I'm back from the dealer who fits standby generators on farms, at surgeries and in small pumping stations. When the mains fails, somebody there still walks out to a hand switch. He wants an enclosed automatic transfer switch: a wall box that feeds one single-phase load from the mains or the generator, starts the generator, and changes back by itself. We plan on 5,000 a year.

**Electrical.** 230 V, 50 Hz, two poles, with each source behind 80 A gG fuses, so it carries 80 A at 40 °C. Fault current is up to 7 kA. It must change over at any voltage from 195 to 255 V, with the load dead for 0.5 s at most once the generator is ready. IEC 60947-6-1 applies.

**Safety.** The two sources must never be joined, even if the electronics go wrong. It stays where it is without power. It has an off position that takes a padlock with an 8 mm shackle, and the lock holds if someone forces the hand tool.

**Use.** It also works by hand, however slowly the hand moves, with a tool that stays in the box. You can see its position without opening the box. The installer sets the voltage tolerance and two delays with a screwdriver: up to 30 s before the generator starts, and up to 15 minutes before the return.

**Site.** Dust and water jets, IP55. At most 350 mm wide, 460 high, 170 deep and 6.5 kg, because one fitter holds it to the wall. Cables of 16 to 50 mm² come through M25 or M32 glands, from above or below. He wants room for three modular devices, 17.5 mm each, on 35 mm rail. The switch must be replaceable with the box left on the wall.

**Us.** Works cost should stay under €170. We are switchgear makers. The tool budget covers 30 moulds, and hand wiring must stay under 40 minutes a unit.

---

**What two live sources and a slow hand demand**

Four cases set the design: 80 A for hours in a closed box, a 7 kA fault, a changeover with only one healthy source, and a person turning the switch slowly under load. I limit copper to 3.5 A/mm². Contact speed has to come from stored energy, because neither a hand nor a weak supply gives it reliably.

**Why neither contactors nor a motor**

Two interlocked contactors are the obvious answer, but they drop out when their coil loses power, and the switch must stay put. A geared motor would hold. To turn 180° in 0.5 s against about 2.4 N m it needs 6.3 rad/s × 2.4 = 15 W at the shaft, plus a gearbox that must be uncoupled for hand use. With €170 for the whole unit, I would rather pay for wound coils and turned plungers. I choose two solenoids that step a latched shaft by 90°: I, 0, II. Each is fed by the source it switches toward, so the coil that is needed always has power.

**One cam for both sources**

A 3 mm cam of C45 steel has two tracks, one for each source's contact carrier. Turned one way, it moves the first carrier by 10.5 mm while the second follower rests on a plain arc. Turned the other way, the roles change. The interlock is the shape of one piece of steel, and no electronics can defeat it while the carriers' pegs hold. Steel links 2 mm thick join followers and carriers.

**One pole block, used twice**

Each source has a two-pole block 55 mm wide. On each pole, two silvered copper blades bridge two fixed contacts and grip them from both sides, so fault current pulls the blades together. The narrowest copper is the contact's chamfered tongue, about 23.4 mm²: 80 / 23.4 = 3.4 A/mm². Each blade has a spring of 13.4 N/mm, pressed by 2.3 mm when closed, which gives 31 N.

An open pole has two gaps of 5.5 mm. At each gap three notched steel plates split the arc. Copper bars of 29 mm² join the blocks' lower ends, and the load leaves from the second block.

**Side by side, because depth is short**

With the controller kept in front, stacking the blocks front to back would add at least the 29 mm from rail to lid to the 150 mm box. That makes 179 mm, over the limit, and buries the rear terminals. So both blocks stand left of the drive, 237 mm across with the drive's lugs, on a 35 mm rail. The controller sits on the blocks. A second rail below takes the customer's modular devices.

**Springs make the speed**

Two sprung sliders press on a star wheel that holds the three positions, and on a second, higher "snap" star. Turning winds the springs; past the crest they throw the contacts, whatever the hand does. Each spring (11 N/mm) goes from 1.5 to 8.8 mm of compression, so the pair stores 0.8 J. Lost motion of 24° between key and snap star, and 20° between snap star and shaft, lets the springs run ahead.

A pawl on each plunger hooks a pin at 10 mm radius. Over 90° that pin rises 14.1 mm, which suits a 14 mm stroke.

**Coils that live on pulses**

Each coil has 800 turns and 6.6 ohms, and takes about 28 A at 230 V. A 30 ms pulse puts in 28² × 6.6 × 0.03 = 155 J, which warms 0.1 kg of copper by 4 K. Held on, the coil would burn, so a relay backs up the thyristors and a 5 A fuse backs up both. Pulses lengthen to 50 ms at low voltage.

The estimated pull reaches 445 N, so the drive is built between two 2.5 mm steel plates on four pillars, inside a plastic case.

**Hand and padlock**

A 5 mm hexagon key is stowed under a clear flap. Lifting the flap opens the coils' control circuit. The key needs about 2.4 N m, or 31 N at its 77.5 mm arm. At 0 only, a tab pulls out by its full 11 mm and a steel fork grips flats on the shaft. The shaft can be touched, so the drive frame is earthed.

**Starting a generator with both sources dead**

A 1 F capacitor carries the controller through the delay. A fall of 1.5 V over 30 s supplies 50 mA. That leaves 3.5 V for a relay with 4.5 V coils, so its setting voltage and the controller's current have yet to be worked out. Three dials set tolerance and delays.

**A box one fitter can hold**

A 1.2 mm steel box of this size has 0.46 m² of sheet, or 4.4 kg. With about 3 kg of switch it breaks the 6.5 kg limit. I take moulded polycarbonate with 3 mm walls, and a smoked door through which the pointer shows. Foam gaskets are squeezed from 3 to 2 mm. The losses, estimated at 10 W, leave through the 0.34 m² clear of the wall at 5 W/m²K: 5.9 K mean rise.

**Making it within 30 moulds**

Insulating pieces are moulded, which suits 5,000 a year and needs draft and even walls. Pole blocks are glass-filled polyamide; drive case and controller housing are PC-ABS. Both blocks come from the same tools, because separate left and right blocks would add at least a shell and a lid. The total is 26 moulds.

Plates, contacts, links and yokes are stamped, so they stay flat or simply bent. The cam's tracks are milled and hardened. The hollow shaft is turned from quenched and tempered 42CrMo4. Relays, transformers, microswitches, fuses, dowel pins, crimp terminals and the key are bought.

**Order of building**

1. Fill the carriers, arc packs and pole blocks.
2. Put the rear plate, pillars and power board into the drive case, then stars and solenoids.
3. Join the blocks, then add shaft, cam and links.
4. Fit the front plate with its switches, the lock, the ready-wired lid and the controller.
5. Screw the switch into the base, connect earth, and add cover and door.

Plugged harnesses keep hand wiring short.

**Check against the brief**

- Size: met, 305 × 410 × 150 mm against 350 × 460 × 170 mm.
- Mass: met, 5.5 kg against 6.5 kg.
- 80 A at 40 °C: copper is at 3.4 A/mm² at most; temperature rise to be tested.
- 7 kA and IEC 60947-6-1: to be tested. 31 N a blade does not rule out local melting of the silver, and the arc plates' breaking capacity is unproven.
- 195 to 255 V: to be tested. I estimate that a hot coil with dried grease still throws at 176 V.
- Dead time: to be tested; two pulses and the rest between them take 50 + 100 + 50 = 200 ms at low voltage.
- Sources never joined: the cam moves one carrier at a time, but through moulded 10 × 4 mm pegs. If one breaks while its contacts are welded, the other source can close; the pegs' strength under coil and key must be worked out before release.
- Position held without power: met, as each detent spring rests at 1.5 × 11 = 16.5 N.
- Hand operation with a stowed tool; visible position: met. Contact speed with a slow hand is to be tested.
- Padlock: met for the shackle, with an 8.8 mm hole. Resistance to forcing is to be tested, because the load ends in a plastic tab.
- Tolerance and delays: three dials; ranges, generator start and automatic return to be tested with the firmware.
- IP55: to be tested.
- Cables and glands: the mouths measure 12.8 × 14 mm, or 11.5 high beside a bridging bar, and there are knockouts for both glands above and below. Turning a 50 mm² cable from below into the upper terminals is missed. Bent to four diameters, a 14 mm core takes 4 × 14 + 14 = 70 mm, but only about 62 mm is free above the blocks, so the box must grow there by at least 8 mm, which the 460 mm limit allows.
- Modular devices: met for width, with 82 mm free, enough for four. The drive takes the right half of that row. Leading 50 mm² load cables past the devices is to be tested.
- Replacement on the wall: met. Cover, cables, control plugs, earth lead and one screw come off, then two clips release the switch.
- Moulds: met, 26.
- Wiring: estimated at 29 minutes, to be tested.
- Works cost: not costed; it must be summed against €170 before tooling. Shared block tools, solenoids instead of a geared motor, and stamped steel serve it.

Two more weak spots remain. A throw by key to I or II ends on a TPU buffer whose stiffness and life need an endurance test. The control fuses lie under the controller, which must be lifted to change them. That bares their open clips, which are live even with the switch padlocked at 0, and switching off the mains starts the generator. Safe fuse changing is therefore missed. Before release, holders that keep fingers off live metal must replace them. The controller's shoulder leaves 16 mm above the pole lids, and the fuses already reach to within 1.2 mm of it, so the new holders' place and the run of their leads have to be worked out together. The model still has the open clips.

design.py (build123d, millimetres) builds the pieces and their assembly, and ends with product, the parts list, where each made piece names the folder of its shop programs. Its other words: bodies: what moves as one, the first standing still; joins: how the copies of a body hold; joints: a tree, each at 0 in the pose drawn; stops: copies that meet at the end of a range; followers: pushed along until they touch; springs: their two ends; order: each copy with the way it comes from, and how far; show: about six seconds of the product at work; stands: false if it is held, hung or bolted down; mounted: what a wall, door or bench holds; pushed: stays until it is moved on; limbs: a latch, tab or flap that bends as part of its piece; yearly: how many are made in a year; spec: the ratings, loads, sizes and flows of such a product; drives: what moves each axis; tools: tool points with their payload; harnesses: wires and cables with their ends, holds and runs, cut to length. Part 1 of 5:

FILE: design.py
"""Enclosed automatic transfer switch, two poles, 80 A, 230 V.

Pieces are built as seen from the front: X to the right, Y up, Z toward the viewer.
A depth (_D) counts from the wall; housings are built at their depth, and a pair is (from, to).
"""

from math import atan2, cos, degrees, dist, pi, radians, sin, sqrt, tan

from build123d import *


CUT = Mode.SUBTRACT
ON_PLANE = (Align.CENTER, Align.CENTER, Align.MIN)
SIDES = (-1, 1)

# Box
WIDTH, HEIGHT, DEPTH = 305, 410, 150
WALL = 3
DRAFT, FINE_DRAFT = 1, 0.5
ROOT_R, FINE_ROOT_R = 1, 0.5  # inside corners of large and of small mouldings
PIN_EDGE = 0.4  # chamfer on turned and headed pieces
CORNER = (12, 6.5)  # the cut corner, along X and Y
BASE_HALF, BASE_D = (146.5, 200.5), 67
BASE_CORNER_R, BASE_BACK_R = 2, 4
SKIRT_D, SKIRT_R, FLARE_D = (64.5, 70), 3, 74
FLARE_R, FLARE_COLLAR = 5, ((FLARE_D, -0.8), (82, 1.2))  # the collar's depths and insets; it blends the flare into the wall
EAR_INSET, EAR_HOLE, EAR_SINK, EAR_SIZE = 2.8, 2.6, 0.4, 16
EAR_D = (SKIRT_D[0] - WALL, SKIRT_D[0] - 0.5)
SEAL_WIDTH, SEAL_THICK, SEAL_SQUEEZE = 3.5, 3, 1
SEAL_SEAT_D = BASE_D + SEAL_THICK - SEAL_SQUEEZE
KNOCKOUT_PITCH, KNOCKOUTS, KNOCKOUT_D = 47.5, 5, 24
KNOCKOUT_RINGS = ((25.4, 1.4, 1.8), (32.4, 1.4, 1.8), (38, 0.8, 0.4))  # diameter, width, depth; glands M25 and M32
FIXING_PITCH, FIXING_HOLE, CAP_DIA, CAP_D = (256, 360), 6, 15, 11
CAP_SKIRT, CAP_BEAD = 4, 0.25
PEDESTAL, PEDESTAL_WALL, PEDESTAL_R, PEDESTAL_BOSS = (22, 30), 2, 4, (9, 16)
TOWER_DIA, TOWER_FOOT, LUG_PEDESTAL = 13, (18, 18), (20, 17)

# Cover; _Z counts from the box's bottom edge, _Y from its middle
BAY_Z, BAY_HALF, PANEL_D = 197, 156.6, 122
BAY_Y = BAY_Z - HEIGHT / 2
FRONT_HALF = (145.3, 199.3)
FLARE_HALF = [half + (PANEL_D - FLARE_D) * tan(radians(DRAFT)) for half in FRONT_HALF]
CROWN_EDGE_D, CROWN_R, CROWN_BLEND = 138.5, 14, 1.5
ROW_Z, ROW_PITCH, FLOOR_D = 269, 150, 104
LOWER_ROW_Z = ROW_Z - ROW_PITCH
ROWS_Y = ROW_Z - (ROW_PITCH + HEIGHT) / 2
TROUGH_HALF, TROUGH_FLOOR_HALF, TROUGH_R = (113.4, 50.5), (112.8, 40), 3
WINDOW = (224, 46)  # DIN 43880
LOWER_WINDOW_X, BREAK_OUT_HALF, BREAK_LINES = (-83.5, 89.5), 108, (-107.4, -101.5, -88.5, 107.4)
GASKET_HALF, GASKET_WIDTH, GASKET_THICK, GASKET_RADII = (118.8, 155.8), 3.4, 3, (2, 3.5)
RIM_WIDTH, RIM_HEIGHT = 1.6, 2.2
WELL_X, WELL_PITCH, WELL_D = 135.5, 229, 85
HINGE_WELL_X = -129  # a screwdriver passes the open door's heel
WELL_OUTLINE = ((7.8, 14.3), (5.5, 12.6), (2, 9.8), (-3.5, 7.8), (-7, 3.8), (-8, 0))
WELL_SEAT_D = WELL_D - WALL
COVER_SCREW, COVER_SCREW_PITCH, COVER_SCREW_LENGTH, COVER_SCREW_HEAD = 8, 2, 19, (14, 3.5)
SCREW_SLOT, SCREW_CORE, SCREW_SEAL_CORD, SCREW_SEAL_SEAT = (10, 1.6, 1.3), 3, 1.5, (11.8, 1.2)
LATCH_X, LATCH_PITCH = 129, 150
SOCKET_DIA, SOCKET_THROAT, SOCKET_D, LEDGE_D = 16, 12.2, 108, (117, 121.2)
LEDGE_ANGLES = (60, 147)
ARROW_X, ARROW_RADII, ARROW_ANGLES = 138, (13, 16), (13, 50, 71)
SPRUE_Z, SPRUE_RINGS, PIN_MARK_Z, PIN_MARK = 203.5, (22, 3), 299.5, 3.6
LABEL_AT, LABEL, LABEL_R = (-94.1, 145), (38.6, 10.8), 1.5
LABEL_FRAME, RELIEF = (0.6, 0.8), 0.4  # the frame's gap and width; the height of moulded marks
MODULE, BLANK_X, BLANK_HEIGHT, BLANK_THICK = 17.6, -85, 51.5, 1.8
LONG_BLANK, SHORT_BLANK = 6, 4
BLANK_LEG, BLANK_LEG_PITCH = 3, 11.4

# Door
DOOR_OPEN, DOOR_LIMIT = 64, 180
DOOR_HALF, DOOR_WALL, DOOR_LIP_D, DOOR_EDGE_R, DOOR_RIB = 156, 2.5, 124, 3.2, 1.3
PANE_HALF, PANE_STEP = (117, 151), 0.3
HINGE_X, HINGE_D, KNUCKLE_LENGTH = -139.3, 128.4, 16
HINGE_PIN, HINGE_HEAD, HINGE_BORE, HINGE_SEAT, HINGE_TIP = 5, (6.2, 1.3), 4.97, 5.2, 5
HINGE_SEAT_END = BAY_HALF + HINGE_TIP + 0.2
KNUCKLE_LUGS, KNUCKLE_REACH = ((2, 4), (7.5, 10), (13.5, KNUCKLE_LENGTH)), 10  # from the door's end, and from the pin
HINGE_BOSS_WALL, GUSSET_END_X = 2, -20
HEEL_WAY_X, HEEL_WAY_D, DOOR_STOP_D = -136, 116, 116.5
KNOB_SEAT_D, KNOB_SEAT_DIA, KNOB_BOSS_D = 135.5, 26, 129
KNOB_DIA, KNOB_RIM, KNOB_DOME, KNOB_WING, KNOB_STEM = 20.6, 1.8, 4.6, (19.4, 3.6, 14.5), 11.6
KNOB_LEAD = (1, 2.6)  # the cone that finds the socket's throat, from the lugs
KNOB_CORE = (6.2, 2.8)  # diameter, and its end above the bearing face
LUG_R, LUG_WIDTH, LUG_THICK, LUG_ANGLE, KNOB_TURN = 7.6, 6, 2.4, 13, 90
KNOB_STOP = (19.6, 3, 1.2)  # the rib that ends its turn
KNOB_CLIP = (9, 18.5, 1.1)  # DIN 6799: groove, outside, thickness
GRIP_RIB, GRIP_RIB_HEIGHT, GRIP_RIB_Y, GRIP_RIB_D = (31, 2.6), 0.8, (LATCH_PITCH / 2, 136), 126

# Rails, EN 60715 35 x 7.5, and terminal bars
RAIL_WIDTH, RAIL_HEIGHT, RAIL_TROUGH, RAIL_THICK, RAIL_BEND = 35, 7.5, 27, 1, 0.8
RAIL_LENGTH, RAIL_SLOT, RAIL_SLOT_PITCH, RAIL_SCREW_X = 276, (15, 5.3), 25, 128
RAIL_D = 53
RAIL_BACK_D = RAIL_D - RAIL_HEIGHT
BAR_X, BAR_Z, BAR_D, BAR = 1.5 * KNOCKOUT_PITCH, 45, 46, (105, 9, 13)  # cables from the lower knockouts pass behind the bars, between their posts
BAR_WAYS, BAR_PITCH, BAR_HOLE, BAR_HOLE_Z, BAR_SCREW_X = 8, 11, 7, 5, KNOCKOUT_PITCH
BAR_THREAD, BAR_FIXING_HOLE, BAR_BOSS, BAR_POST, BAR_POST_D = 5, 3.8, 7, 14, 30
RAIL_PILOT, BAR_PILOT = 3.4, 2.9

# Pole blocks; heights count from the rail's middle
BACK_D, SHOULDER_D, NOSE_D, NOSE_HALF = 48, 100, 121, (111, 22.5)
SHELL_WALL, SEAM_X = 2, -1
BLOCK_WIDTH, BLOCK_HALF, BLOCK_RIM_D, POLE_PITCH = 55, 71.5, 80, 26
BLOCK_X = (SEAM_X - 1.5 * BLOCK_WIDTH, SEAM_X - 0.5 * BLOCK_WIDTH)
POLE_X = (-POLE_PITCH / 2, POLE_PITCH / 2)
BLOCK_FLOOR_D, BLOCK_LID_D = RAIL_D + SHELL_WALL, BLOCK_RIM_D + SHELL_WALL
POST_X, POST_Y, POST_D, POST_HALF = (-4, 22), 41, 92, 3
POST_HOLE_D, POST_CORE, POST_POCKET_Y = 68, (4.4, 5), (36.3, 38.2)
TAPPER, PILOT, BOSS, CLEAR = 2.9, 2.3, 6.4, 3.2
SMALL_TAPPER, SMALL_PILOT, SMALL_CLEAR = 2.2, 1.7, 2.5
STROKE, OPEN_X = 10.5, 6.5  # an open bridge lies as far right of its pole's middle as the fixed contacts lie left
CONTACT_D, CONTACT_THICK, TONGUE_WIDTH, TONGUE_Y, PAD_WIDTH = 67.5, 3, 8, 11, 11.6
TONGUE_CHAMFER, TONGUE_CHAMFER_Y = (1, 0.6), 25  # width and depth, on both faces; and its end
CONTACT_BACK_D, CONTACT_FRONT_D = CONTACT_D - CONTACT_THICK / 2, CONTACT_D + CONTACT_THICK / 2
BLADE, BLADE_LIFT, BLADE_BEVEL, BLADE_NOTCH = (7, 38, 2.5), 0.3, (2.2, 0.8), (0.7, 2.5)  # the notch's depth and radius
BLADE_HORN = 4.5  # each end is raked by so much
BLADE_SEAT = CONTACT_THICK / 2 - BLADE_LIFT
CARRIER_HALF, CARRIER_WALL, CARRIER_PEG, PEG_D = (18.2, 6, 12.3), 1.6, (10, 4), 89
CARRIER_CORE, SHOE_X, CARRIER_ENTRY = (15.4, 8.4, 22.2), (-1.8, 3), 12.6  # it is dropped in so far left of its open place, and slid into the chutes
SPRING_PIP = (0.8, 35)  # height and slope
BAFFLE_Y, VENT_X, VENT_Y = (35, 37), (10.5, 23), (32.6, 34.4)  # the vents lie on both sides of the rail clip
SPLITTER, SPLITTER_Y, SPLITTER_X = (15.5, 22.4, 1), 14, (0, 2.5, 5)
SPLITTER_NOTCH, SPLITTER_GRIP = ((0, 6.5), (7.5, 6.5), (10.5, 3.5), (11.5, 0)), 0.08
CHEEK, CHEEK_GROOVE, CHUTE_AT = (9.4, 18, 3), 1.8, (SPLITTER_X[1], SPLITTER_Y + SPLITTER[0] / 2)
CHUTE_SEAT = (1.6, 2.5, 16)  # wall, height, and flare in degrees
CAGE_Y, CAGE_INSIDE, CAGE_LENGTH, CAGE_THICK, CAGE_BEND = 62, (13.8, 17.5), 14, 2, 1
CAGE_SCREW, CAGE_LAP = (8, 20), CAGE_INSIDE[1] + CAGE_THICK + 0.05
CAGE_POCKET = (CAGE_INSIDE[0] + 2 * CAGE_THICK + 0.3, CAGE_LENGTH + 0.3)
PARTITION, BARRIER_Y, BARRIER_D = 1.8, (50, BLOCK_HALF + 2), BLOCK_LID_D + 1  # between line and neutral
SUMP_D = BACK_D + SHELL_WALL
CABLE_MOUTH, CABLE_MOUTH_D = CAGE_INSIDE[0] - 1, (SUMP_D + CAGE_THICK, CONTACT_BACK_D)  # 70 mm2 beside a bridging bar
LINK_BAR_THICK, LINK_BAR_Y, LINK_BAR_DROP, LINK_BAR_SPINE = 2.5, 55.5, (24, 35), (11, 23)
FOOT_Y, FOOT_REACH, FOOT_SLOT = (-17.8, 17.5), 2, 1.2  # DIN foot
FOOT_LEDGE_D, FOOT_LIFT = RAIL_D - 2, 3  # tilted by 4 degrees, the ledge clears the lower lip and the switch lifts off
FOOT_X, CASE_HOOK_X, CASE_HOOK = (18, 26.5), (34, 68, 102), 12
CLIP_WIDTH, CLIP_TAIL, CLIP_THICK, CLIP_TRAVEL, CLIP_WASHER = 16, 3.6, 2.8, 3, (3.2, 7, 0.5)
CLIP_RAMP, CLIP_BRIDGE = 3, (6, 1.2)
TAP_Y, TAP_SCREW, TAP_WASHER, TAP_LUG, TAP_WAY = 46.5, (3, 5), (3.2, 7, 0.5), (6, 9, 0.5, 3.2), 5.5  # the lug's ring, height, thickness and barrel
FUSE, FUSE_AT, FUSE_AXIS = (6.35, 32), (-5.5, 29), 7.6
HOLDER, HOLDER_D, HOLDER_SCREW_X, FUSE_CLIP = (38, 11, 1.6), 86, 5, (13, 6, 0.5, 5.5)  # a clip's place, width, thickness and mouth
FUSE_TAG, FUSE_TAG_Z = (3, 0.5, 1.4), 2.5  # a solder tag's width, thickness and eye, and its height
MOUTH_BLANK = (1.2, 1.8)  # wall, and the spigot's length
CLIP_SCREW_Y, CLIP_POST, CLIP_SPRING_Y, CLIP_END_Y, CLIP_EYE_Y = -27, 4.6, -33, -51, -76

# Drive; sizes in the plane count from the shaft
DRIVE_X, DRIVE_HALF, DRIVE_RIM_D = (SEAM_X, 115), 122.5, 92
SHAFT_X, THROW, OVERRUN = 68, 90, 20
SHAFT_LIMIT = THROW + OVERRUN
CASE_R, CASE_CORE, LID_WELL = 5, 5, 6
CASE_SCREWS = [(x, side * (DRIVE_HALF - CASE_R)) for x in (41, DRIVE_X[1] - CASE_R) for side in SIDES]
LID_SEAT_D, PASSAGE_HALF = 95, 46.5
LEAD_HOLES, LEAD_EAR_Y = ((24, 59), (-39.5, 56)), 62  # grommets in the front plate, and the edge beside the left one
PLUG_WINDOW, PLUG_WINDOW_AT = 17, (-53, 33.5)
CASE_LUG, CASE_LUG_Y = (11, 14, 3), 66
CASE_LUG_HOLES = [(DRIVE_X[1] + CASE_LUG[0] / 2, side * CASE_LUG_Y) for side in SIDES]
CASE_LUG_SCREWS = CASE_LUG_HOLES[:1]  # in the box only the lower lug is screwed down: above the rail the switch needs room to tilt
EARTH_AT, EARTH_LUG = (23.5, -85), (8, 12, 0.8, 3.8)  # the lug's ring, reach, thickness and barrel
PLATE_THICK, REAR_PLATE_D, FRONT_PLATE_D = 2.5, 55.5, 92
FRAME_D = (REAR_PLATE_D + PLATE_THICK, FRONT_PLATE_D)
FRAME_FACE_D = FRONT_PLATE_D + PLATE_THICK
PLATE_X, PLATE_HALF, PLATE_WAIST_X, PLATE_WAIST_HALF, PLATE_ARM_X = (-33.6, 31), 112, (-45.5, 44), 52, -80
ARM_EDGE_X, ARM_NOTCH_X, ARM_NOTCH_Y = -76, -70, (26.5, 35.5)  # the arm shuts the wires' slots, and stands back from the fuse's live tag and the lid's harness
PILLARS, PILLAR_DIA, PILLAR_THREAD, PILLAR_DRILL, PILLAR_HOLE = [(24, -104), (24, 104), (-41, -46), (-41, 46)], 8, (4, 10), (3.3, 13), 4.3
FRAME_SLEEVE, SLEEVE_GRIP = (PILLAR_HOLE, 6, 2.5), 0.12  # bore, outside, length: it takes a rear screw's pull off the case
SHAFT_DIA, STAR_FLATS, CAM_SEAT, CAM_FLATS, CAM_GRIP, COLLAR_DIA = 11, 9, 15, 11.2, 0.04, 18
REAR_BUSH, FRONT_BUSH = (6, 8, 12, 3), (15, 17, 23, 4)  # bore, outside, flange, length
COLLAR_D, NECK_D, LOCK_FLATS, LOCK_FLATS_D = FRONT_PLATE_D - 1.1, (94.8, 100.5), 10, 109
JOURNAL_LEAD = 0.7
SPINDLE_DIA, SPINDLE_HEAD, SPINDLE_SEAT, SPINDLE_SEAT_D = REAR_BUSH[0] - 0.05, 8.3, 8.4, 110
CROSS_PIN, CROSS_PIN_D, CROSS_PIN_SEAT = (2.5, 10), 62.3, 2.48
KEY_PLAY, SNAP_PLAY = 24, 20  # lost motion each way: of the key's spindle in the snap star, and of that on the crank pins
LINK_THICK, LINK_WIDTH, NEAR_LINK_D, FAR_LINK_D = 2, 19, 82.2, 84.3
LINK_CLIP = (10, 20, 1.2)  # DIN 6799: groove, outside, thickness
LINK_CLIP_D = NEAR_LINK_D - LINK_CLIP[2] - 0.1
CAM_D, CAM_THICK, CAM_R, CAM_LOBE = 86.5, 3, 39, 2.2
LOBE_ANGLE, LOBE_DWELL, LOBE_RAMP = 135, 16, 36
CAM_INNER, CAM_RAMP = 18, (7, 71)
CAM_OUTER = CAM_INNER + STROKE
FOLLOWER_DIA, FOLLOWER_LENGTH, FOLLOWER_TAIL, FOLLOWER_FLARE = 6, 5.3, 4.5, 0.6
STOP_R, STOP_ANGLE, STOP_PIN, DOWEL_SEAT = 28, 200, (5, 8), 4.98
STOP_BUFFER, STOP_FLANGE, STOP_FLANGE_Z = (4.9, 13, 4.8), 16, (0.6, 2.1)  # bore, outside and length
STOP_PLAY, STOP_GIVE = 0.4, 3  # the buffer's play to each side of its slot, and the degrees by which it may yield
SNAP_D, SNAP_THICK, SNAP_LOBE = 59.1, 4.5, (13, 8.4)  # a lobe's distance from the shaft, and its radius
STAR_D, STAR_THICK, STAR_LOBE, VALLEY_R = SNAP_D + SNAP_THICK + 0.1, 8, (8, 9.6), 4
CRANK_R, CRANK_PIN, CRANK_PIN_D, CRANK_SEAT = 10, (5, 20), 59.5, 4.99
CRANK_XY, STAR_PLAY = CRANK_R / sqrt(2), 0.12
DETENT_NOSE_R, DETENT_WIDTH, DETENT_THICK, DETENT_BODY, DETENT_SEAT = 5, 16, 10, (-0.8, 14.3), 1.5
DETENT_AT = STAR_LOBE[0] / sqrt(2) + sqrt((STAR_LOBE[1] + DETENT_NOSE_R) ** 2 - STAR_LOBE[0] ** 2 / 2)
DETENT_TRAVEL = 7.7
GUIDE_X = (22, DETENT_AT + DETENT_BODY[1] + DETENT_TRAVEL)
GUIDE_SCREW, GUIDE_FLANGE, GUIDE_THREAD, MICRO_THREAD = (34, 13.5), 2.5, 2.5, 2
COIL_X, COIL_D, COIL_Y, YOKE_THICK, YOKE_INSIDE, YOKE_TAB = -7, 75, (53, 107), 3, 39, 10
YOKE_TAB_Y, POLE_TAB_X, TAB_LEAD, LEAD_Y, GROMMET = (66, 92), 12, 1, 91, (4.5, 7, 9)
REAR_TAB_PLAY, FRONT_TAB_PLAY = (0.2, 0.3, 0), (0.3, 0.6, 0.8)  # along a tab, across it, and ahead of a buffer plate; the rear plate locates
COIL_TURNS, COIL_WIRE, CORE_SCREW, CORE_SCREW_HOLE = 800, 0.475, (4, 8), 4.3
COIL_PULSES, COIL_REST = ((0, 50), (200, 40), (220, 30)), 100  # ms, a pulse from so many volts on
COIL_DIA, BOBBIN_FLANGE, BOBBIN_TUBE, BOBBIN_BORE = 31, (32.4, 3), 22.5, 20.3
WRAP_DIA = 33.2
BOBBIN_LANDS = (6, 1.5)  # number and width
BOBBIN_CHEEK = 1.1  # a flange is two cheeks, which lengthen the way from winding to steel
PLUNGER_DIA, PLUNGER_Y, PLUNGER_STROKE, PLUNGER_BORE = 20, (23, 84), 14, (6.5, 22)
SHIM = (3, PLUNGER_DIA - 0.2, 0.5)  # bore, outside, thickness
CORE_FACE_Y = PLUNGER_Y[1] + PLUNGER_STROKE + SHIM[2]
PIVOT_Y, PIVOT_PIN, CLEVIS_Y = 28, (5, 26), 34.5
PAWL_THICK, PAWL_SWING, PAWL_SHOULDER, PAWL_SPRING_X = 2.5, 20, 4.4, -4.5
HOOK, HOOK_RAKE, HOOK_NOSE, HOOK_RAMP = (-5.6, -11.6), 8, 4.9, 6
PAWL_THROAT, PAWL_BACK_X, PAWL_ELBOW, PAWL_HEEL = (-13, 11), -20, (-25, 8), (6, 0.4)  # the heel's length and crown
PAWL_HOLE, PAWL_HOLE_AT = 4.2, (-22, 18)  # holds it while its hook is milled
BUFFER_X, BUFFER_WIDTH, BUFFER_THICK, BUFFER_TAB, BUFFER_TRAVEL = -32, 9, 3, 5, 3.5
BUFFER_PAD, BUFFER_PAD_R = (32, 8, 7.9), 1.5  # length, and thickness free and fitted
BUFFER_Y = COIL_Y[0] - YOKE_THICK - BUFFER_PAD[2] - BUFFER_THICK
MICRO, MICRO_HOLES, MICRO_BUTTON_X, MICRO_BUTTON, MICRO_PRESSED, MICRO_TRAVEL = (19.8, 10, 6.4), 9.5, -2.75, 1.6, 0.8, 1.2
LEVER, LEVER_PIVOT, LEVER_PIN = (3.6, 0.3), (-8.5, 8.8), (1.2, 5)  # width and thickness; the pin's diameter and length
LEVER_HUMP, LEVER_HUMP_R, LEVER_PRESSED, LEVER_SWING, LEVER_HOLE = (4.5, 11), 1.3, 8.1, 11, 5
MICRO_SKEW = 5  # clears the buffers; the lobe's dwell covers it
MICRO_R = CAM_R + CAM_LOBE + LEVER_HUMP_R + LEVER_HUMP[1]

# Power board, with source I at its head and source II at its foot
BOARD_THICK, POWER_BOARD_D = 1.6, 56
POWER_BOARD_X, POWER_BOARD_HALF, POWER_BOARD_NECK = (2.5, 34), 119, (22, 53)
POWER_BOARD_SCREWS = [(x, side * y) for x, y in ((7, 49), (29.8, 104.8)) for side in (-1, 1)]
BOARD_MID_X = sum(POWER_BOARD_X) / 2
TRANSFORMER, TRANSFORMER_AT = (27.5, 32.5, 21.8), (BOARD_MID_X, 70.5)
COIL_RELAY, COIL_RELAY_AT = (29, 12.7, 15.7), (BOARD_MID_X, 94)
RECTIFIER, RECTIFIER_AT = (20.3, 3.5, 11), (18.7, 116.3)
VARISTOR, VARISTOR_AT = (16.5, 6.5, 18), (11.5, 104.7)
LEAD_TAB, LEAD_TAB_HOLE = (2.8, 0.8, 7.1), (1.3, 1.6)  # DIN 46244; the hole's diameter, and its distance from the tip
SUPPLY_TABS, COIL_TABS = ((5.2, 110.3), (16.2, 110.3)), ((5.2, 116.3), (31.5, 116.3))  # line and neutral; plus and minus
SWITCH_SOCKETS_AT = ((15.5, 31.7), (15.5, -34))  # behind the front plate's windows
POWER_SOCKET_AT, TAIL_ROOM = (15.5, -22.5), (6, 14, 2)  # and the room behind the board for its solder tails
BOARD_RESTS = ((4.5, 107.5), (20, -13), (4.5, -107.5))  # each rib's reach and height
PAD_D = POWER_BOARD_D + BOARD_THICK

# Terminal board, which hangs in the drive's lid with its parts toward the wall
TERMINAL_BOARD, TERMINAL_BOARD_Y, TERMINAL_BOARD_D, TERMINAL_BOARD_SCREWS = (31.5, 56), 91, 93, ((12, 14.8), (-12, -24))
HEADER_BODY, PLUG_BODY = (9.2, 7.3), (10.4, 11)
PLUG_WAY_D = TERMINAL_BOARD_D - PLUG_BODY[1] - 0.5
CONTROL_HEADER, CONTROL_HEADER_AT = (6, 3.5), (0, 24)  # ways and pitch
STATUS_HEADER, STATUS_HEADER_AT = (2, 5.08), (11.7, 5.5)
GENERATOR_RELAY, GENERATOR_RELAY_AT = (7.3, 14.8, 9.2), (-10.5, 3)
STATUS_RELAY, STATUS_RELAY_AT = (5, 20, 12.5), (2.5, 0.4)
TERMINAL_SOCKET_AT = (7, -21.5)  # its plug enters from the side

# Drive nose
DECK_D, BROW_Y = 119, 13.3
POCKET_X, POCKET_Y, POCKET_D = (6, 16), (-11.7, 9.5), 106
TAB_X, TAB_HALF, TAB_TRAVEL, SHACKLE_HOLE, SHACKLE_D = (20, 30), 12, 11, 8.8, 112.3
SHACKLE_FLARE = 10  # degrees each way, for the bow of an 8 mm shackle
FINGER_THICK, FINGER_GAP, FINGER_D, FINGER_BEND = 1.1, 0.9, (102.1, 116), 3  # the tab's detent
NIB_D, NIB = 103.4, (0.7, 1)  # its height and half its length
SCOOP_X, SCOOP_D = (TAB_X[1], 46.4), 111
HEAD_DIA, HEAD_D, HEAD_CONE, POINTER = 14.5, 118.8, (8.8, 1.2), (2, 2)
POSITION_PLATE_X, POSITION_PLATE_Y, FILM = (46.6, 82.6), (-11, 12.6), 0.5
POSITION_HOLE, POSITION_TICKS, POSITION_TICK_R = HEAD_DIA + 0.7, (90 - THROW, 90, 90 + THROW), (9.2, 11.8)
POSITION_ARC_R, POSITION_ARCS, ENGRAVING = 12.4, ((18, 68), (112, 162)), (0.4, 0.3)
KEY, KEY_LEGS, KEY_CORNER, KEY_BEND, KEY_D = 5, (77.5, 25.5), (101.7, -15), 6.5, 116  # DIN 911
KEY_NIB_X, KEY_GROOVE_D = 87, KEY_D - KEY / sqrt(3) - 0.05
KEY_SOCKET = (KEY + 0.08, 6)  # across flats and depth
NOSE_SCREWS, NOSE_SCREW_D = [(2.4, -19.2), (107.8, -19.2)], 116.4
NOSE_SCREW = (2.5, 25, 4.5)  # thread, length, head
FLAP_AXIS, FLAP_BARREL, FLAP_BARREL_X, FLAP_THICK, FLAP_OPEN = (17, 118), 8, (4, 106.3), 1.8, 104
FLAP_PIN, FLAP_PIN_SEAT, FLAP_BORE = (2, 12), 1.98, (2.25, 8.5)
FLAP_CHEEKS = ((SEAM_X + 0.25, FLAP_BARREL_X[0] - 0.25), (FLAP_BARREL_X[1] + 0.25, NOSE_HALF[0] - 0.2))
FLAP_CORD, FLAP_CORD_SEAT = 1, (3.7, 1.4)  # an O-ring squeezed round each pin keeps the flap up
FLAP_LIP, FLAP_PEG, FLAP_RING_AT = (69, 8), (103.2, -16.8), (105.6, -17.2)
FLAP_SWITCH, FLAP_BUTTON_X, FLAP_BUTTON, FLAP_PRESSED, FLAP_TRAVEL = (13.3, 7, 5.3), 4.15, (1.7, 4.2), 1.5, 2.1
FLAP_MID_X = (SEAM_X + NOSE_HALF[0]) / 2
CATCH_Y, CATCH_WIDTH, CATCH_D, CATCH_BARB, CATCH_BEND = (-20.8, -19.8), 7, 110, 0.6, 6
CATCH_WINDOW_D, CATCH_RETURN, CATCH_FLARE = (CATCH_D - 0.5, CATCH_D + 2.5), 45, 0.8
FORK_D, FORK_THICK, FORK_SCREW_Y = 95, 2, 6.5

# Controller
DIAL_X, DIAL_Y, DIAL_DIA, DIAL_HOLE, DIAL_SWEEP = (-70, -44, -20.5), 5, 7.4, 8.4, 120
DIAL_SET, DIAL_TICKS = (50, -70, -58), ((210, 125, -30), (210, 125, 55, -30), (210, 125, 55, -30))
FREQUENCY_TICK = 108  # on the first dial's inner band
LAMP_X, LAMP_Y, LAMP_DIA = (-79.3, -58.3, -46.4, -8), -8.2, 2.2
LAMP_STEM = (3.2, 6.5)  # diameter and length
BUTTON_AT, SELECTOR_AT, SELECTOR_WINDOW = (-86, 11.2), (-95, 7.4), (8.4, 10.8)
SELECTOR_SHROUD = (1.2, 113)  # wall, and the depth down to which it screens the board
BUTTON_BODY, BUTTON_STEM = (6, 6, 3.5), (3.5, 7)  # it ends under the face, and is pressed with a point
SELECTOR_PITCH, SELECTOR_TRAVEL, BUTTON_TRAVEL = 2.54, 2, 0.3
CONTROL_X, CONTROL_HALF = (-NOSE_HALF[0], SEAM_X - 0.3), 48.5
CONTROL_MID_X = sum(CONTROL_X) / 2
FASCIA, FASCIA_R, LAMP_HOLE = (106, 41), 0.7, LAMP_DIA + 0.3
SCALE_RADII, SCALE_OFFSET = (5, 8.3), 1.9  # a scale widens clockwise, since its outer arc is off centre
CONTROL_BOARD, CONTROL_BOARD_D = (103, 39), 110.5  # depth of its front face
CONTROL_BOARD_SCREWS = [(-103, -14.5), (-76, 15), (-33, -14.5), (-9, 14.5)]
CONTROL_SOCKETS_AT = ((-21, -14), (-46.5, -14))  # for the power link and the lid's harness, away from the fuses
RESERVE, RESERVE_AT = (16.5, 8.5, 16), (-69, -13.8)  # behind the board
TRIMMER, TRIMMER_ROTOR, DIAL_BLADE = (10, 10, 4.5), 6, (3, 1.2, 2.5)

# Wiring; a place is x, height over the rail, and depth
MAINS_WIRE, EARTH_WIRE, SWITCH_WIRE, LINK_WIRE = "0.75 mm2 PTFE 600 V", "2.5 mm2 flex", "AWG26", "AWG28"
SUPPLY_PAIR, POWER_LINK, TERMINAL_LINK, SWITCH_PAIR, LID_TAIL, EARTH_LEAD = 3.9, 3.8, 2.6, 1.9, 3.1, 3.7  # across each bundle, with its cover
WIRE_RIB, WIRE_GRIP, WIRE_FLARE, WIRE_CHEEK = 1.4, 0.1, 0.6, 2  # a slotted rib's thickness, squeeze and lead-in, and what stands beside its slot
FENCE_Y, FENCE_D, COMB_X = LINK_WIDTH / 2 + 2, FRONT_PLATE_D - 0.5, (FUSE_AT[0], POST_X[1])  # on the pole lids
SUPPLY_LANES, POWER_LANE = ((17.5, 88.5), (31, 87)), (POWER_SOCKET_AT[1], 88.5)  # a lane is a height and a depth
DUCT_X, DUCT_HALF, DUCT_WALL, DUCT_RAMP_Y = (1.4, 8.2), 90, 1.2, (28, 44)
DUCT_BACK_D = (73.5, PAD_D + TRANSFORMER[2] + 0.3)  # behind the links, and before the transformers
DUCT_SILL_D, DUCT_RIM_D, DUCT_SCREEN_D = 80.5, 86, 91
DUCT_HOOK, DUCT_HOOK_Y = (1.8, 3, 20), (8, 58, 86)  # reach, length and slope
DUCT_FOOT, DUCT_SCREWS = (9, 6, 1.5), POWER_BOARD_SCREWS[:2]  # outside, bore and floor
LID_SLOT_Y, LID_EXIT_Y, LID_EXIT_WAY = (43.5, 23.5, -23.5), -sum(ARM_NOTCH_Y) / 2, 8
FLAP_LEADS_AT, FLAP_LANE_Y, FLAP_RIBS = (-1.2, 4.5), -19, ((80, 100), (48, 100), (22, 96.7))  # a rib's x and its slot's depth; two stand before the stop pin's way
LEAD_PITCH, TAPE_X = 1.8, (74, 46)
SADDLE, SADDLE_BRIDGE, SADDLE_TUNNEL, SADDLE_REACH = (9.5, 1.6, 3.8), (8, 5), (4.4, 1.8), 9  # width, thickness and hole; length and height, twice; from screw to bridge
SADDLES_AT, SADDLE_D, SADDLE_POST, SADDLE_POST_D = ((124, -109), (115, -175)), 52, 11, 40

# Coil springs: outside, wire, active coils, free length, fitted length
BLADE_SPRING = (6.4, 0.9, 3, 9, CARRIER_HALF[2] - CARRIER_WALL - BLADE_SEAT - BLADE[2])
DETENT_SPRING = (9.8, 1.4, 6, 22, GUIDE_X[1] - DETENT_AT - DETENT_SEAT)
RETURN_SPRING = (6, 0.6, 22, 56, PLUNGER_BORE[1] + PLUNGER_STROKE)
PAWL_SPRING = (3, 0.4, 9, 12, 9)
CLIP_SPRING = (2.8, 0.35, 11, 13.5, 11)


def around(middle, size):
    return middle - size / 2, middle + size / 2


def both(half):
    return -half, half


def wider(span, by):
    return min(span) - by, max(span) + by


def sided(side, span):
    return side * span[0], side * span[1]


def polar(radius, angle):
    return radius * cos(radians(angle)), radius * sin(radians(angle))


def lean(depth, draft=FINE_DRAFT):
    return depth * tan(radians(draft))


def block(x, y, z, draft=0, mode=Mode.ADD):
    """A rectangle x by y at z[0], extruded to z[1]; it narrows on the way by the draft."""
    by = lean(abs(z[1] - z[0]), draft)
    plane = Plane((sum(x) / 2, sum(y) / 2, z[0]), x_dir=(1, 0, 0), z_dir=(0, -1 if z[1] > z[0] else 1, 0))
    w, h = abs(x[1] - x[0]), abs(y[1] - y[0])
    with Locations(plane):
        Wedge(w, abs(z[1] - z[0]), h, by, by, w - by, h - by, align=(Align.CENTER, Align.MIN, Align.CENTER), mode=mode)


def block_x(y, z, x, draft=0, mode=Mode.ADD):
    """A rectangle y by z at x[0], extruded to x[1]; it narrows on the way by the draft."""
    with Locations(Plane.YZ):
        block(y, z, x, draft, mode)


def block_y(x, z, y, draft=0, mode=Mode.ADD):
    """A rectangle x by z at y[0], extruded to y[1]; it narrows on the way by the draft."""
    with Locations(Rot(90, 0, 0)):
        block(x, z, sided(-1, y), draft, mode)


def rounds(points, diameter, z, draft=0, mode=Mode.ADD):
    """Round bosses or holes of that diameter at z[0], narrowing by the draft to z[1]."""
    length = abs(z[1] - z[0])
    with Locations(*[Location((x, y, z[0]), (0 if z[1] > z[0] else 180, 0, 0)) for x, y in points]):
        if draft:
            Cone(diameter / 2, diameter / 2 - lean(length, draft), length, align=ON_PLANE, mode=mode)
        else:
            Cylinder(diameter / 2, length, align=ON_PLANE, mode=mode)


def disc(diameter, z, draft=0, mode=Mode.ADD):
    rounds([(0, 0)], diameter, z, draft, mode)


def cross_round(start, way, diameter, length, mode=CUT):
    with Locations(Plane(start, z_dir=way)):
        Cylinder(diameter / 2, length, align=ON_PLANE, mode=mode)


def prism(points, span, plane=Plane.XY, radius=0, mode=Mode.ADD):
    """A polygon on the plane, extruded over the span along the plane's normal."""
    with BuildSketch(plane.offset(span[0])) as outline:
        with BuildLine():
            Polyline(*points, close=True)
        make_face()
        if radius:
            fillet(outline.vertices(), radius)
    extrude(outline.sketch, span[1] - span[0], dir=plane.z_dir, mode=mode)


def arc_band(centre, radii, angles, z, mode=Mode.ADD):
    """A stretch of a ring."""
    with BuildSketch(Plane((*centre, 0), x_dir=polar(1, angles[0]), z_dir=polar(1, angles[0] - 90))) as section:
        with Locations((sum(radii) / 2, sum(z) / 2)):
            Rectangle(radii[1] - radii[0], abs(z[1] - z[0]))
    revolve(section.sketch, Axis((*centre, 0), (0, 0, 1)), angles[1] - angles[0], mode=mode)


def wire_slot(at, along, bundle, mouth):
    """A slot across a rib, which squeezes the bundle that lies at that place; its flared mouth is at the depth mouth."""
    half, rise = (bundle - WIRE_GRIP) / 2, abs(mouth - at[2])
    flank = [(0, half), (rise - WIRE_FLARE, half + lean(rise - WIRE_FLARE)), (rise, half + WIRE_FLARE)]
    with BuildSketch(Plane(at, x_dir=(0, 0, mouth - at[2]), z_dir=along.direction)) as slot:
        with BuildLine():
            Polyline(*mirrored(flank))
            ThreePointArc((0, -half), (-half, 0), (0, half))
        make_face()
    extrude(slot.sketch, SHELL_WALL, both=True, mode=CUT)


def level_edges(part, z):
    return part.edges().filter_by_position(Axis.Z, z - 0.001, z + 0.001)


def mirrored(points):
    """An outline that is symmetric about X, from its upper half."""
    return [*points, *[(x, -y) for x, y in reversed(points) if y]]


def four(x, y, middle=0):
    return [(sx * x, middle + sy * y) for sx in SIDES for sy in SIDES]


# Enclosure


def box_corners(half, inset=0):
    """The box's outline with its four cut corners."""
    slant = atan2(CORNER[1], CORNER[0])
    x, y = half[0] - inset, half[1] - inset
    cut_x, cut_y = CORNER[0] + inset * tan(slant / 2) - inset, CORNER[1] + inset * tan(pi / 4 - slant / 2) - inset
    return mirrored([(x, y - cut_y), (x - cut_x, y), (cut_x - x, y), (-x, y - cut_y)])


def box_outline(half, depth, inset=0, radius=0):
    with BuildSketch(Plane.XY.offset(depth)) as outline:
        Polygon(*box_corners(half, inset), align=None)
        if radius:
            fillet(outline.vertices(), radius)
    return outline.sketch


def base_outline(depth, inset=0):
    return box_outline(BASE_HALF, depth, inset, radius=BASE_CORNER_R)


def flare_outline(inset):
    return box_outline(FLARE_HALF, FLARE_D - inset, inset - lean(inset, DRAFT))


def crown_section(y, back, inset=0, drop=0, tilt=0):
    """The crowned front in plan, with its back at the height y."""
    half = FRONT_HALF[0] - inset
    edge = CROWN_EDGE_D - inset - drop
    at_back, at_edge = half + lean(PANEL_D - back, DRAFT), half - lean(edge - PANEL_D, DRAFT)
    with BuildSketch(Pos(0, y, back) * Rot(90 + tilt, 0, 0) * Pos(0, -back)) as plan:
        with BuildLine():
            Polyline((-at_edge, edge), (-at_back, back), (at_back, back), (at_edge, edge))
            ThreePointArc((at_edge, edge), (0, DEPTH - inset - drop), (-at_edge, edge))
        make_face()
        fillet(plan.vertices().group_by(Axis.Y)[-1], CROWN_R - inset)
    return plan.sketch


def cover_form(inset):
    """The cover's outer form, or with inset the room inside it. The cut corners run on across the crown as a chamfer."""
    back, corners = FLARE_D - inset, box_corners(FLARE_HALF, inset - lean(inset, DRAFT))
    sections = [crown_section(y, back, FLARE_HALF[0] + lean(inset, DRAFT) - x, tilt=DRAFT * y / abs(y)) for x, y in corners[-2:] + corners[:2]]
    with BuildPart() as form:
        loft(sections, ruled=True)
        if not inset:
            fillet([edge for edge in form.edges() if edge.bounding_box().size.Y < 2 and edge.center().Z > back + 1], CROWN_BLEND)
        block(both(WIDTH), around(BAY_Y, 2 * (BAY_HALF + inset)), (PANEL_D - inset, DEPTH + 1), -FINE_DRAFT, CUT)
        if not inset:
            fillet([edge for edge in form.edges() if abs(abs(edge.center().Y - BAY_Y) - BAY_HALF) < 1 and edge.center().Z > PANEL_D + 0.1], 1.2)
        else:
            block((-WIDTH, HEEL_WAY_X + inset), around(BAY_Y, 2 * BAY_HALF + 2 * inset), (PANEL_D - inset, DOOR_STOP_D - inset), DRAFT, CUT)
        for side in SIDES:
            middle = ROWS_Y + side * ROW_PITCH / 2
            for half, depth in ((TROUGH_FLOOR_HALF, FLOOR_D), (TROUGH_HALF, PANEL_D)):
                with BuildSketch(Plane.XY.offset(depth - inset)):
                    with Locations((0, middle)):
                        RectangleRounded(2 * (half[0] + inset), 2 * (half[1] + 0.6 * inset), TROUGH_R + inset)
            loft(ruled=True, mode=CUT)
            rims = level_edges(form, FLOOR_D - inset) + level_edges(form, PANEL_D - inset)
            fillet([edge for edge in rims if abs(edge.center().Y - middle) < TROUGH_HALF[1] + WALL], ROOT_R)
    return form.part

def well_section(x, y, depth, grow):
    """The bell-shaped outline of a cover screw's well."""
    side = 1 if x > 0 else -1
    mouth, shift = WELL_OUTLINE[0][0], min(grow, 0.6) if x > 0 else grow
    stretch = 1 + (grow + shift) / (mouth - WELL_OUTLINE[-1][0])
    points = [(x + side * (mouth + (u - mouth) * stretch + shift), y + v + grow * max(-1, min(1, v / 8))) for u, v in mirrored(WELL_OUTLINE)]
    with BuildSketch(Plane.XY.offset(depth)) as bell:
        with BuildLine():
            Spline(*points)
            Line(points[-1], points[0])
        make_face()
    return bell.sketch


WELLS = [(x, y) for x in (HINGE_WELL_X, WELL_X) for y in around(BAY_Y, WELL_PITCH)]
EARS = [(side * (WIDTH / 2 - EAR_INSET), -side * (HEIGHT / 2 - EAR_INSET)) for side in SIDES]
MOUTH = -lean(BASE_D, DRAFT)


def ear_outlines(depth):
    corner = (WIDTH / 2, -HEIGHT / 2)
    with BuildSketch(Plane.XY.offset(depth)) as ears:
        with PolarLocations(0, 2):
            Polygon(corner, (corner[0], corner[1] + EAR_SIZE), (corner[0] - EAR_SIZE * 1.7, corner[1]), align=None)
        fillet(ears.vertices().sort_by_distance((0, 0, 0))[-2:], EAR_INSET)
    return ears.sketch


def sealing_ears(z):
    extrude(ear_outlines(z[0]), z[1] - z[0], taper=DRAFT)
    rounds(EARS, EAR_HOLE, z, mode=CUT)


def pedestal(x, y, size, top, cored=False):
    """A block that runs into the base's side wall, or its core from behind."""
    inset = PEDESTAL_WALL * cored
    span = sided(x / abs(x), (abs(x) - size[0] / 2 + inset, BASE_HALF[0] - WALL if cored else WIDTH / 2))
    with BuildPart() as form:
        with BuildSketch(Plane.XY.offset(top - WALL * cored)):
            with Locations((sum(span) / 2, y)):
                RectangleRounded(abs(span[1] - span[0]), size[1] - 2 * inset, PEDESTAL_R - inset)
        extrude(amount=-top)
        draft(form.faces().sort_by(Axis.Z)[1:-1], Plane.XY.offset(top), DRAFT)
        if cored:
            fillet(form.edges().group_by(Axis.Z)[-1], ROOT_R)
    return form.part


def make_base():
    rail_seats = four(RAIL_SCREW_X, ROW_PITCH / 2, ROWS_Y)
    lug_seats = [(x, ROW_Z - HEIGHT / 2 + y) for x, y in CASE_LUG_SCREWS]
    bar_seats = [(bar * BAR_X + end * BAR_SCREW_X, BAR_Z - HEIGHT / 2) for bar in SIDES for end in SIDES]
    posts = [(bar_seats, BAR_POST, BAR_POST_D, BAR_D), ([(x, ROW_Z - HEIGHT / 2 + y) for x, y in SADDLES_AT], SADDLE_POST, SADDLE_POST_D, SADDLE_D)]
    fixings = four(FIXING_PITCH[0] / 2, FIXING_PITCH[1] / 2)
    thread_end = WELL_D - COVER_SCREW_LENGTH - 2
    pedestals = [(*seat, PEDESTAL, RAIL_BACK_D) for seat in rail_seats] + [(*seat, LUG_PEDESTAL, BACK_D) for seat in lug_seats] + [(*well, TOWER_FOOT, thread_end) for well in WELLS]
    # The room inside, round the pedestals of rails and drive, the towers' feet, the posts of bars and tie saddles, and the wall fixings' collars
    with BuildPart() as room:
        loft([base_outline(WALL, WALL), base_outline(BASE_D, MOUTH + WALL)], ruled=True)
        add([pedestal(*sizes) for sizes in pedestals], mode=CUT)
        for seats, post, shoulder, top in posts:
            rounds(seats, post, (shoulder, 0), -DRAFT, CUT)
            rounds(seats, BAR_BOSS, (top, shoulder), -DRAFT, CUT)
        rounds(fixings, CAP_DIA + 2 * PEDESTAL_WALL, (CAP_D, 0), -DRAFT, CUT)
        fillet([edge for edge in room.edges() if abs(edge.center().X) > BASE_HALF[0] - WALL and abs(edge.center().Y) < BAY_HALF and WALL + 1 < edge.center().Z < BASE_D - 1], 1.5 * ROOT_R)
        fillet(level_edges(room, WALL) + level_edges(room, BAR_POST_D), ROOT_R)
    with BuildPart() as base:
        loft([box_outline(BASE_HALF, 0), box_outline(BASE_HALF, BASE_D, MOUTH)], ruled=True)
        fillet(level_edges(base, 0), BASE_BACK_R)
        sealing_ears(EAR_D)
        add([room.part, *[pedestal(*sizes, cored=True) for sizes in pedestals]], mode=CUT)
        # Blind holes for the screws of rails, drive, cover, bars and tie saddles
        for seats, top in ((rail_seats, RAIL_BACK_D), (lug_seats, BACK_D)):
            rounds(seats, PEDESTAL_BOSS[0], (top - WALL, top - PEDESTAL_BOSS[1]), DRAFT)
            rounds(seats, RAIL_PILOT, (top, top - PEDESTAL_BOSS[1] + PEDESTAL_WALL), FINE_DRAFT, CUT)
        rounds(WELLS, TOWER_DIA, (WELL_SEAT_D, thread_end), -DRAFT)
        roots = (level_edges(base, thread_end) + level_edges(base, RAIL_BACK_D - WALL) + level_edges(base, BACK_D - WALL)).filter_by(lambda edge: edge.is_closed)
        fillet(roots, 0.75 * ROOT_R)
        rounds(WELLS, COVER_SCREW, (WELL_SEAT_D, thread_end), mode=CUT)
        for seats, post, shoulder, top in posts:
            rounds(seats, BAR_PILOT, (top, shoulder), FINE_DRAFT, CUT)
            rounds(seats, post - 2 * PEDESTAL_WALL, (shoulder - WALL, 0), -DRAFT, CUT)
        # Wall fixings, each under its cap
        rounds(fixings, CAP_DIA, (CAP_D, WALL), mode=CUT)
        rounds(fixings, FIXING_HOLE, (0, WALL), mode=CUT)
        # Knockouts
        for side in SIDES:
            face = Plane((0, side * (BASE_HALF[1] + lean(KNOCKOUT_D, DRAFT)), KNOCKOUT_D), x_dir=(1, 0, 0), z_dir=(0, side, 0))
            for diameter, width, depth in KNOCKOUT_RINGS:
                with BuildSketch(face.offset(-depth)):
                    with GridLocations(KNOCKOUT_PITCH, 0, KNOCKOUTS, 1):
                        Circle(diameter / 2)
                        Circle(diameter / 2 - width, mode=CUT)
                extrude(amount=depth + 1, mode=CUT)
    return base.part


def hinge_boss(y):
    """The section round a hinge pin's seat, which runs into the side wall and the crown."""
    reach, wall = HINGE_PIN / 2 + HINGE_BOSS_WALL, 1 - FRONT_HALF[0]
    corner = (HINGE_X + reach, HINGE_D - reach)
    with BuildSketch(Plane.XZ.offset(-y)) as boss:
        Polygon((wall, corner[1]), corner, (corner[0] + 0.2, CROWN_EDGE_D - 1), (HINGE_X - 1, CROWN_EDGE_D - WALL), (wall, HINGE_D), align=None)
        fillet(boss.vertices().sort_by_distance(corner)[0], reach - ROOT_R / 2)
    return boss.sketch


def make_cover():
    sockets = [(LATCH_X, BAY_Y + side * LATCH_PITCH / 2) for side in SIDES]
    lower, upper = around(ROWS_Y, ROW_PITCH)
    skirt = (WIDTH / 2, HEIGHT / 2)
    relief = (PANEL_D, PANEL_D + RELIEF)
    with BuildPart() as cover:
        lap = [box_outline(skirt, depth, lean(depth - SKIRT_D[0], DRAFT)) for depth in SKIRT_D]
        loft(lap + [box_outline(FLARE_HALF, *level) for level in FLARE_COLLAR], ruled=True)
        fillet(level_edges(cover, SKIRT_D[1]), SKIRT_R)
        fillet(level_edges(cover, FLARE_D), FLARE_R)
        add(cover_form(0))
        sealing_ears((SKIRT_D[0], SKIRT_D[0] + WALL))
        chamfer(level_edges(cover, SKIRT_D[0] + WALL).filter_by(lambda edge: edge.is_closed), EAR_SINK)
        add(cover_form(WALL), mode=CUT)
        loft([box_outline(BASE_HALF, SEAL_SEAT_D, MOUTH + WALL), flare_outline(WALL)], ruled=True, mode=CUT)
        loft([base_outline(SKIRT_D[0], MOUTH - 0.9), base_outline(SEAL_SEAT_D, MOUTH - 0.7)], ruled=True, mode=CUT)
        # Rims beside the door gasket, and the label's frame in their corner
        with BuildSketch(Plane.XY.offset(PANEL_D - ROOT_R)):
            with Locations((0, BAY_Y)):
                inside = [2 * (half - GASKET_WIDTH - 0.1) for half in GASKET_HALF]
                RectangleRounded(*inside, GASKET_RADII[1])
                RectangleRounded(inside[0] - 2 * RIM_WIDTH, inside[1] - 2 * RIM_WIDTH, 2, mode=CUT)
                with GridLocations(2 * GASKET_HALF[0] + RIM_WIDTH + 0.2, 0, 2, 1):
                    Rectangle(RIM_WIDTH, 2 * BAY_HALF + 1)
        extrude(amount=ROOT_R + RIM_HEIGHT, taper=DRAFT)
        with BuildSketch(Plane.XY.offset(PANEL_D)):
            with Locations((LABEL_AT[0], BAY_Y + LABEL_AT[1])):
                RectangleRounded(*[size + 2 * sum(LABEL_FRAME) for size in LABEL], LABEL_FRAME[1])
                Rectangle(*[size + 2 * LABEL_FRAME[0] for size in LABEL], mode=CUT)
            with Locations((0, BAY_Y)):
                RectangleRounded(inside[0] - RIM_WIDTH, inside[1] - RIM_WIDTH, GASKET_RADII[1], mode=Mode.INTERSECT)
        extrude(amount=RELIEF)
        # Windows; the lower one keeps a break-out panel at each end
        with BuildPart(mode=CUT):
            block(around(0, WINDOW[0]), around(upper, WINDOW[1]), (FLOOR_D - WALL, FLOOR_D), -FINE_DRAFT)
            block(LOWER_WINDOW_X, around(lower, WINDOW[1]), (FLOOR_D - WALL, FLOOR_D))
            block(both(BREAK_OUT_HALF), around(lower, WINDOW[1]), (FLOOR_D - 0.8, FLOOR_D))
            for x in BREAK_LINES:
                block(around(x, 1.2), around(lower, WINDOW[1]), (FLOOR_D - 1.8, FLOOR_D))
            for side in SIDES:
                block(both(BREAK_OUT_HALF), around(lower + side * (WINDOW[1] - 1) / 2, 1), (FLOOR_D - 1.8, FLOOR_D))
        # Screw wells and latch sockets
        taper = lean(PANEL_D - WELL_D, DRAFT)
        with BuildPart():
            for x, y in WELLS:
                loft([well_section(x, y, WELL_SEAT_D, 2.2 - taper), well_section(x, y, PANEL_D - 1, 2.2)], ruled=True)
            rounds(sockets, SOCKET_DIA + 4.4, (PANEL_D - WALL, SOCKET_D), DRAFT)
            for side in SIDES:
                extrude(hinge_boss(BAY_Y + side * (BAY_HALF + 1)), HINGE_TIP + 0.7, dir=(0, side, 0))
        with BuildPart(mode=CUT):
            for x, y in WELLS:
                loft([well_section(x, y, WELL_D, -taper), well_section(x, y, PANEL_D, 0)], ruled=True)
            rounds(WELLS, COVER_SCREW + 0.4, (WELL_SEAT_D, WELL_D))
            rounds(WELLS, SCREW_SEAL_SEAT[0], (WELL_D - SCREW_SEAL_SEAT[1], WELL_D))
            for end in (SOCKET_D, PANEL_D):
                rounds(sockets, SOCKET_DIA, (LEDGE_D[0], end), -FINE_DRAFT)
            for side in SIDES:
                with Locations(Plane((HINGE_X, BAY_Y, HINGE_D), z_dir=(0, side, 0))):
                    disc(HINGE_SEAT, (HINGE_SEAT_END, BAY_HALF - 1), -FINE_DRAFT)
        # A way for the door's heel, with a stop under each knuckle
        block((-WIDTH, HEEL_WAY_X), around(BAY_Y, 2 * BAY_HALF), (PANEL_D, DOOR_STOP_D), DRAFT, CUT)
        block((-WIDTH, HEEL_WAY_X - 0.5), around(BAY_Y, 2 * (DOOR_HALF - KNUCKLE_LENGTH)), (PANEL_D, HEEL_WAY_D), DRAFT, CUT)
        # The sockets' ledges, turning arrows round the upper right well, and the sprue's ring
        hub, (tail, neck, point) = (ARROW_X, BAY_Y + WELL_PITCH / 2), ARROW_ANGLES
        with BuildPart():
            for centre in sockets:
                for turn in (0, 180):
                    arc_band(centre, (SOCKET_THROAT / 2, SOCKET_DIA / 2 + 1), [turn + angle for angle in LEDGE_ANGLES], LEDGE_D)
            for side in SIDES:
                arc_band(hub, ARROW_RADII, sorted((180 + side * tail, 180 + side * (neck + 2))), relief)
                tip = [*[polar(radius, 180 + side * neck) for radius in wider(ARROW_RADII, 1.6)], polar(sum(ARROW_RADII) / 2, 180 + side * point)]
                prism([(hub[0] + u, hub[1] + v) for u, v in tip], relief)
            for z, diameter, depth in (*[(SPRUE_Z, ring, PANEL_D) for ring in SPRUE_RINGS], (PIN_MARK_Z, PIN_MARK, FLOOR_D)):
                arc_band((0, z - HEIGHT / 2), (diameter / 2 - 0.6, diameter / 2), (0, 360), (depth, depth + 0.2))
    return cover.part


def door_form(inset):
    """The door's outer form, or with inset the room inside it."""
    with BuildPart() as form:
        extrude(crown_section(0, PANEL_D, inset), DOOR_HALF + 1, both=True)
        block(both(WIDTH), both(DOOR_HALF - inset), (PANEL_D, DEPTH + 1), DRAFT, Mode.INTERSECT)
        fillet([edge for edge in form.edges() if abs(edge.center().Y) > 1 and edge.center().Z > PANEL_D + 0.1], DOOR_EDGE_R - inset)
    return form.part


def knob_seats(width, floor, mode=Mode.ADD):
    """Round toward the pane, and open toward the door's free edge."""
    with BuildSketch(Plane.XY.offset(floor)) as seats:
        with Locations(*[(LATCH_X + width / 2, side * LATCH_PITCH / 2) for side in SIDES]):
            SlotCenterToCenter(width, width)
    extrude(seats.sketch, DEPTH - floor, taper=-DRAFT, mode=mode)
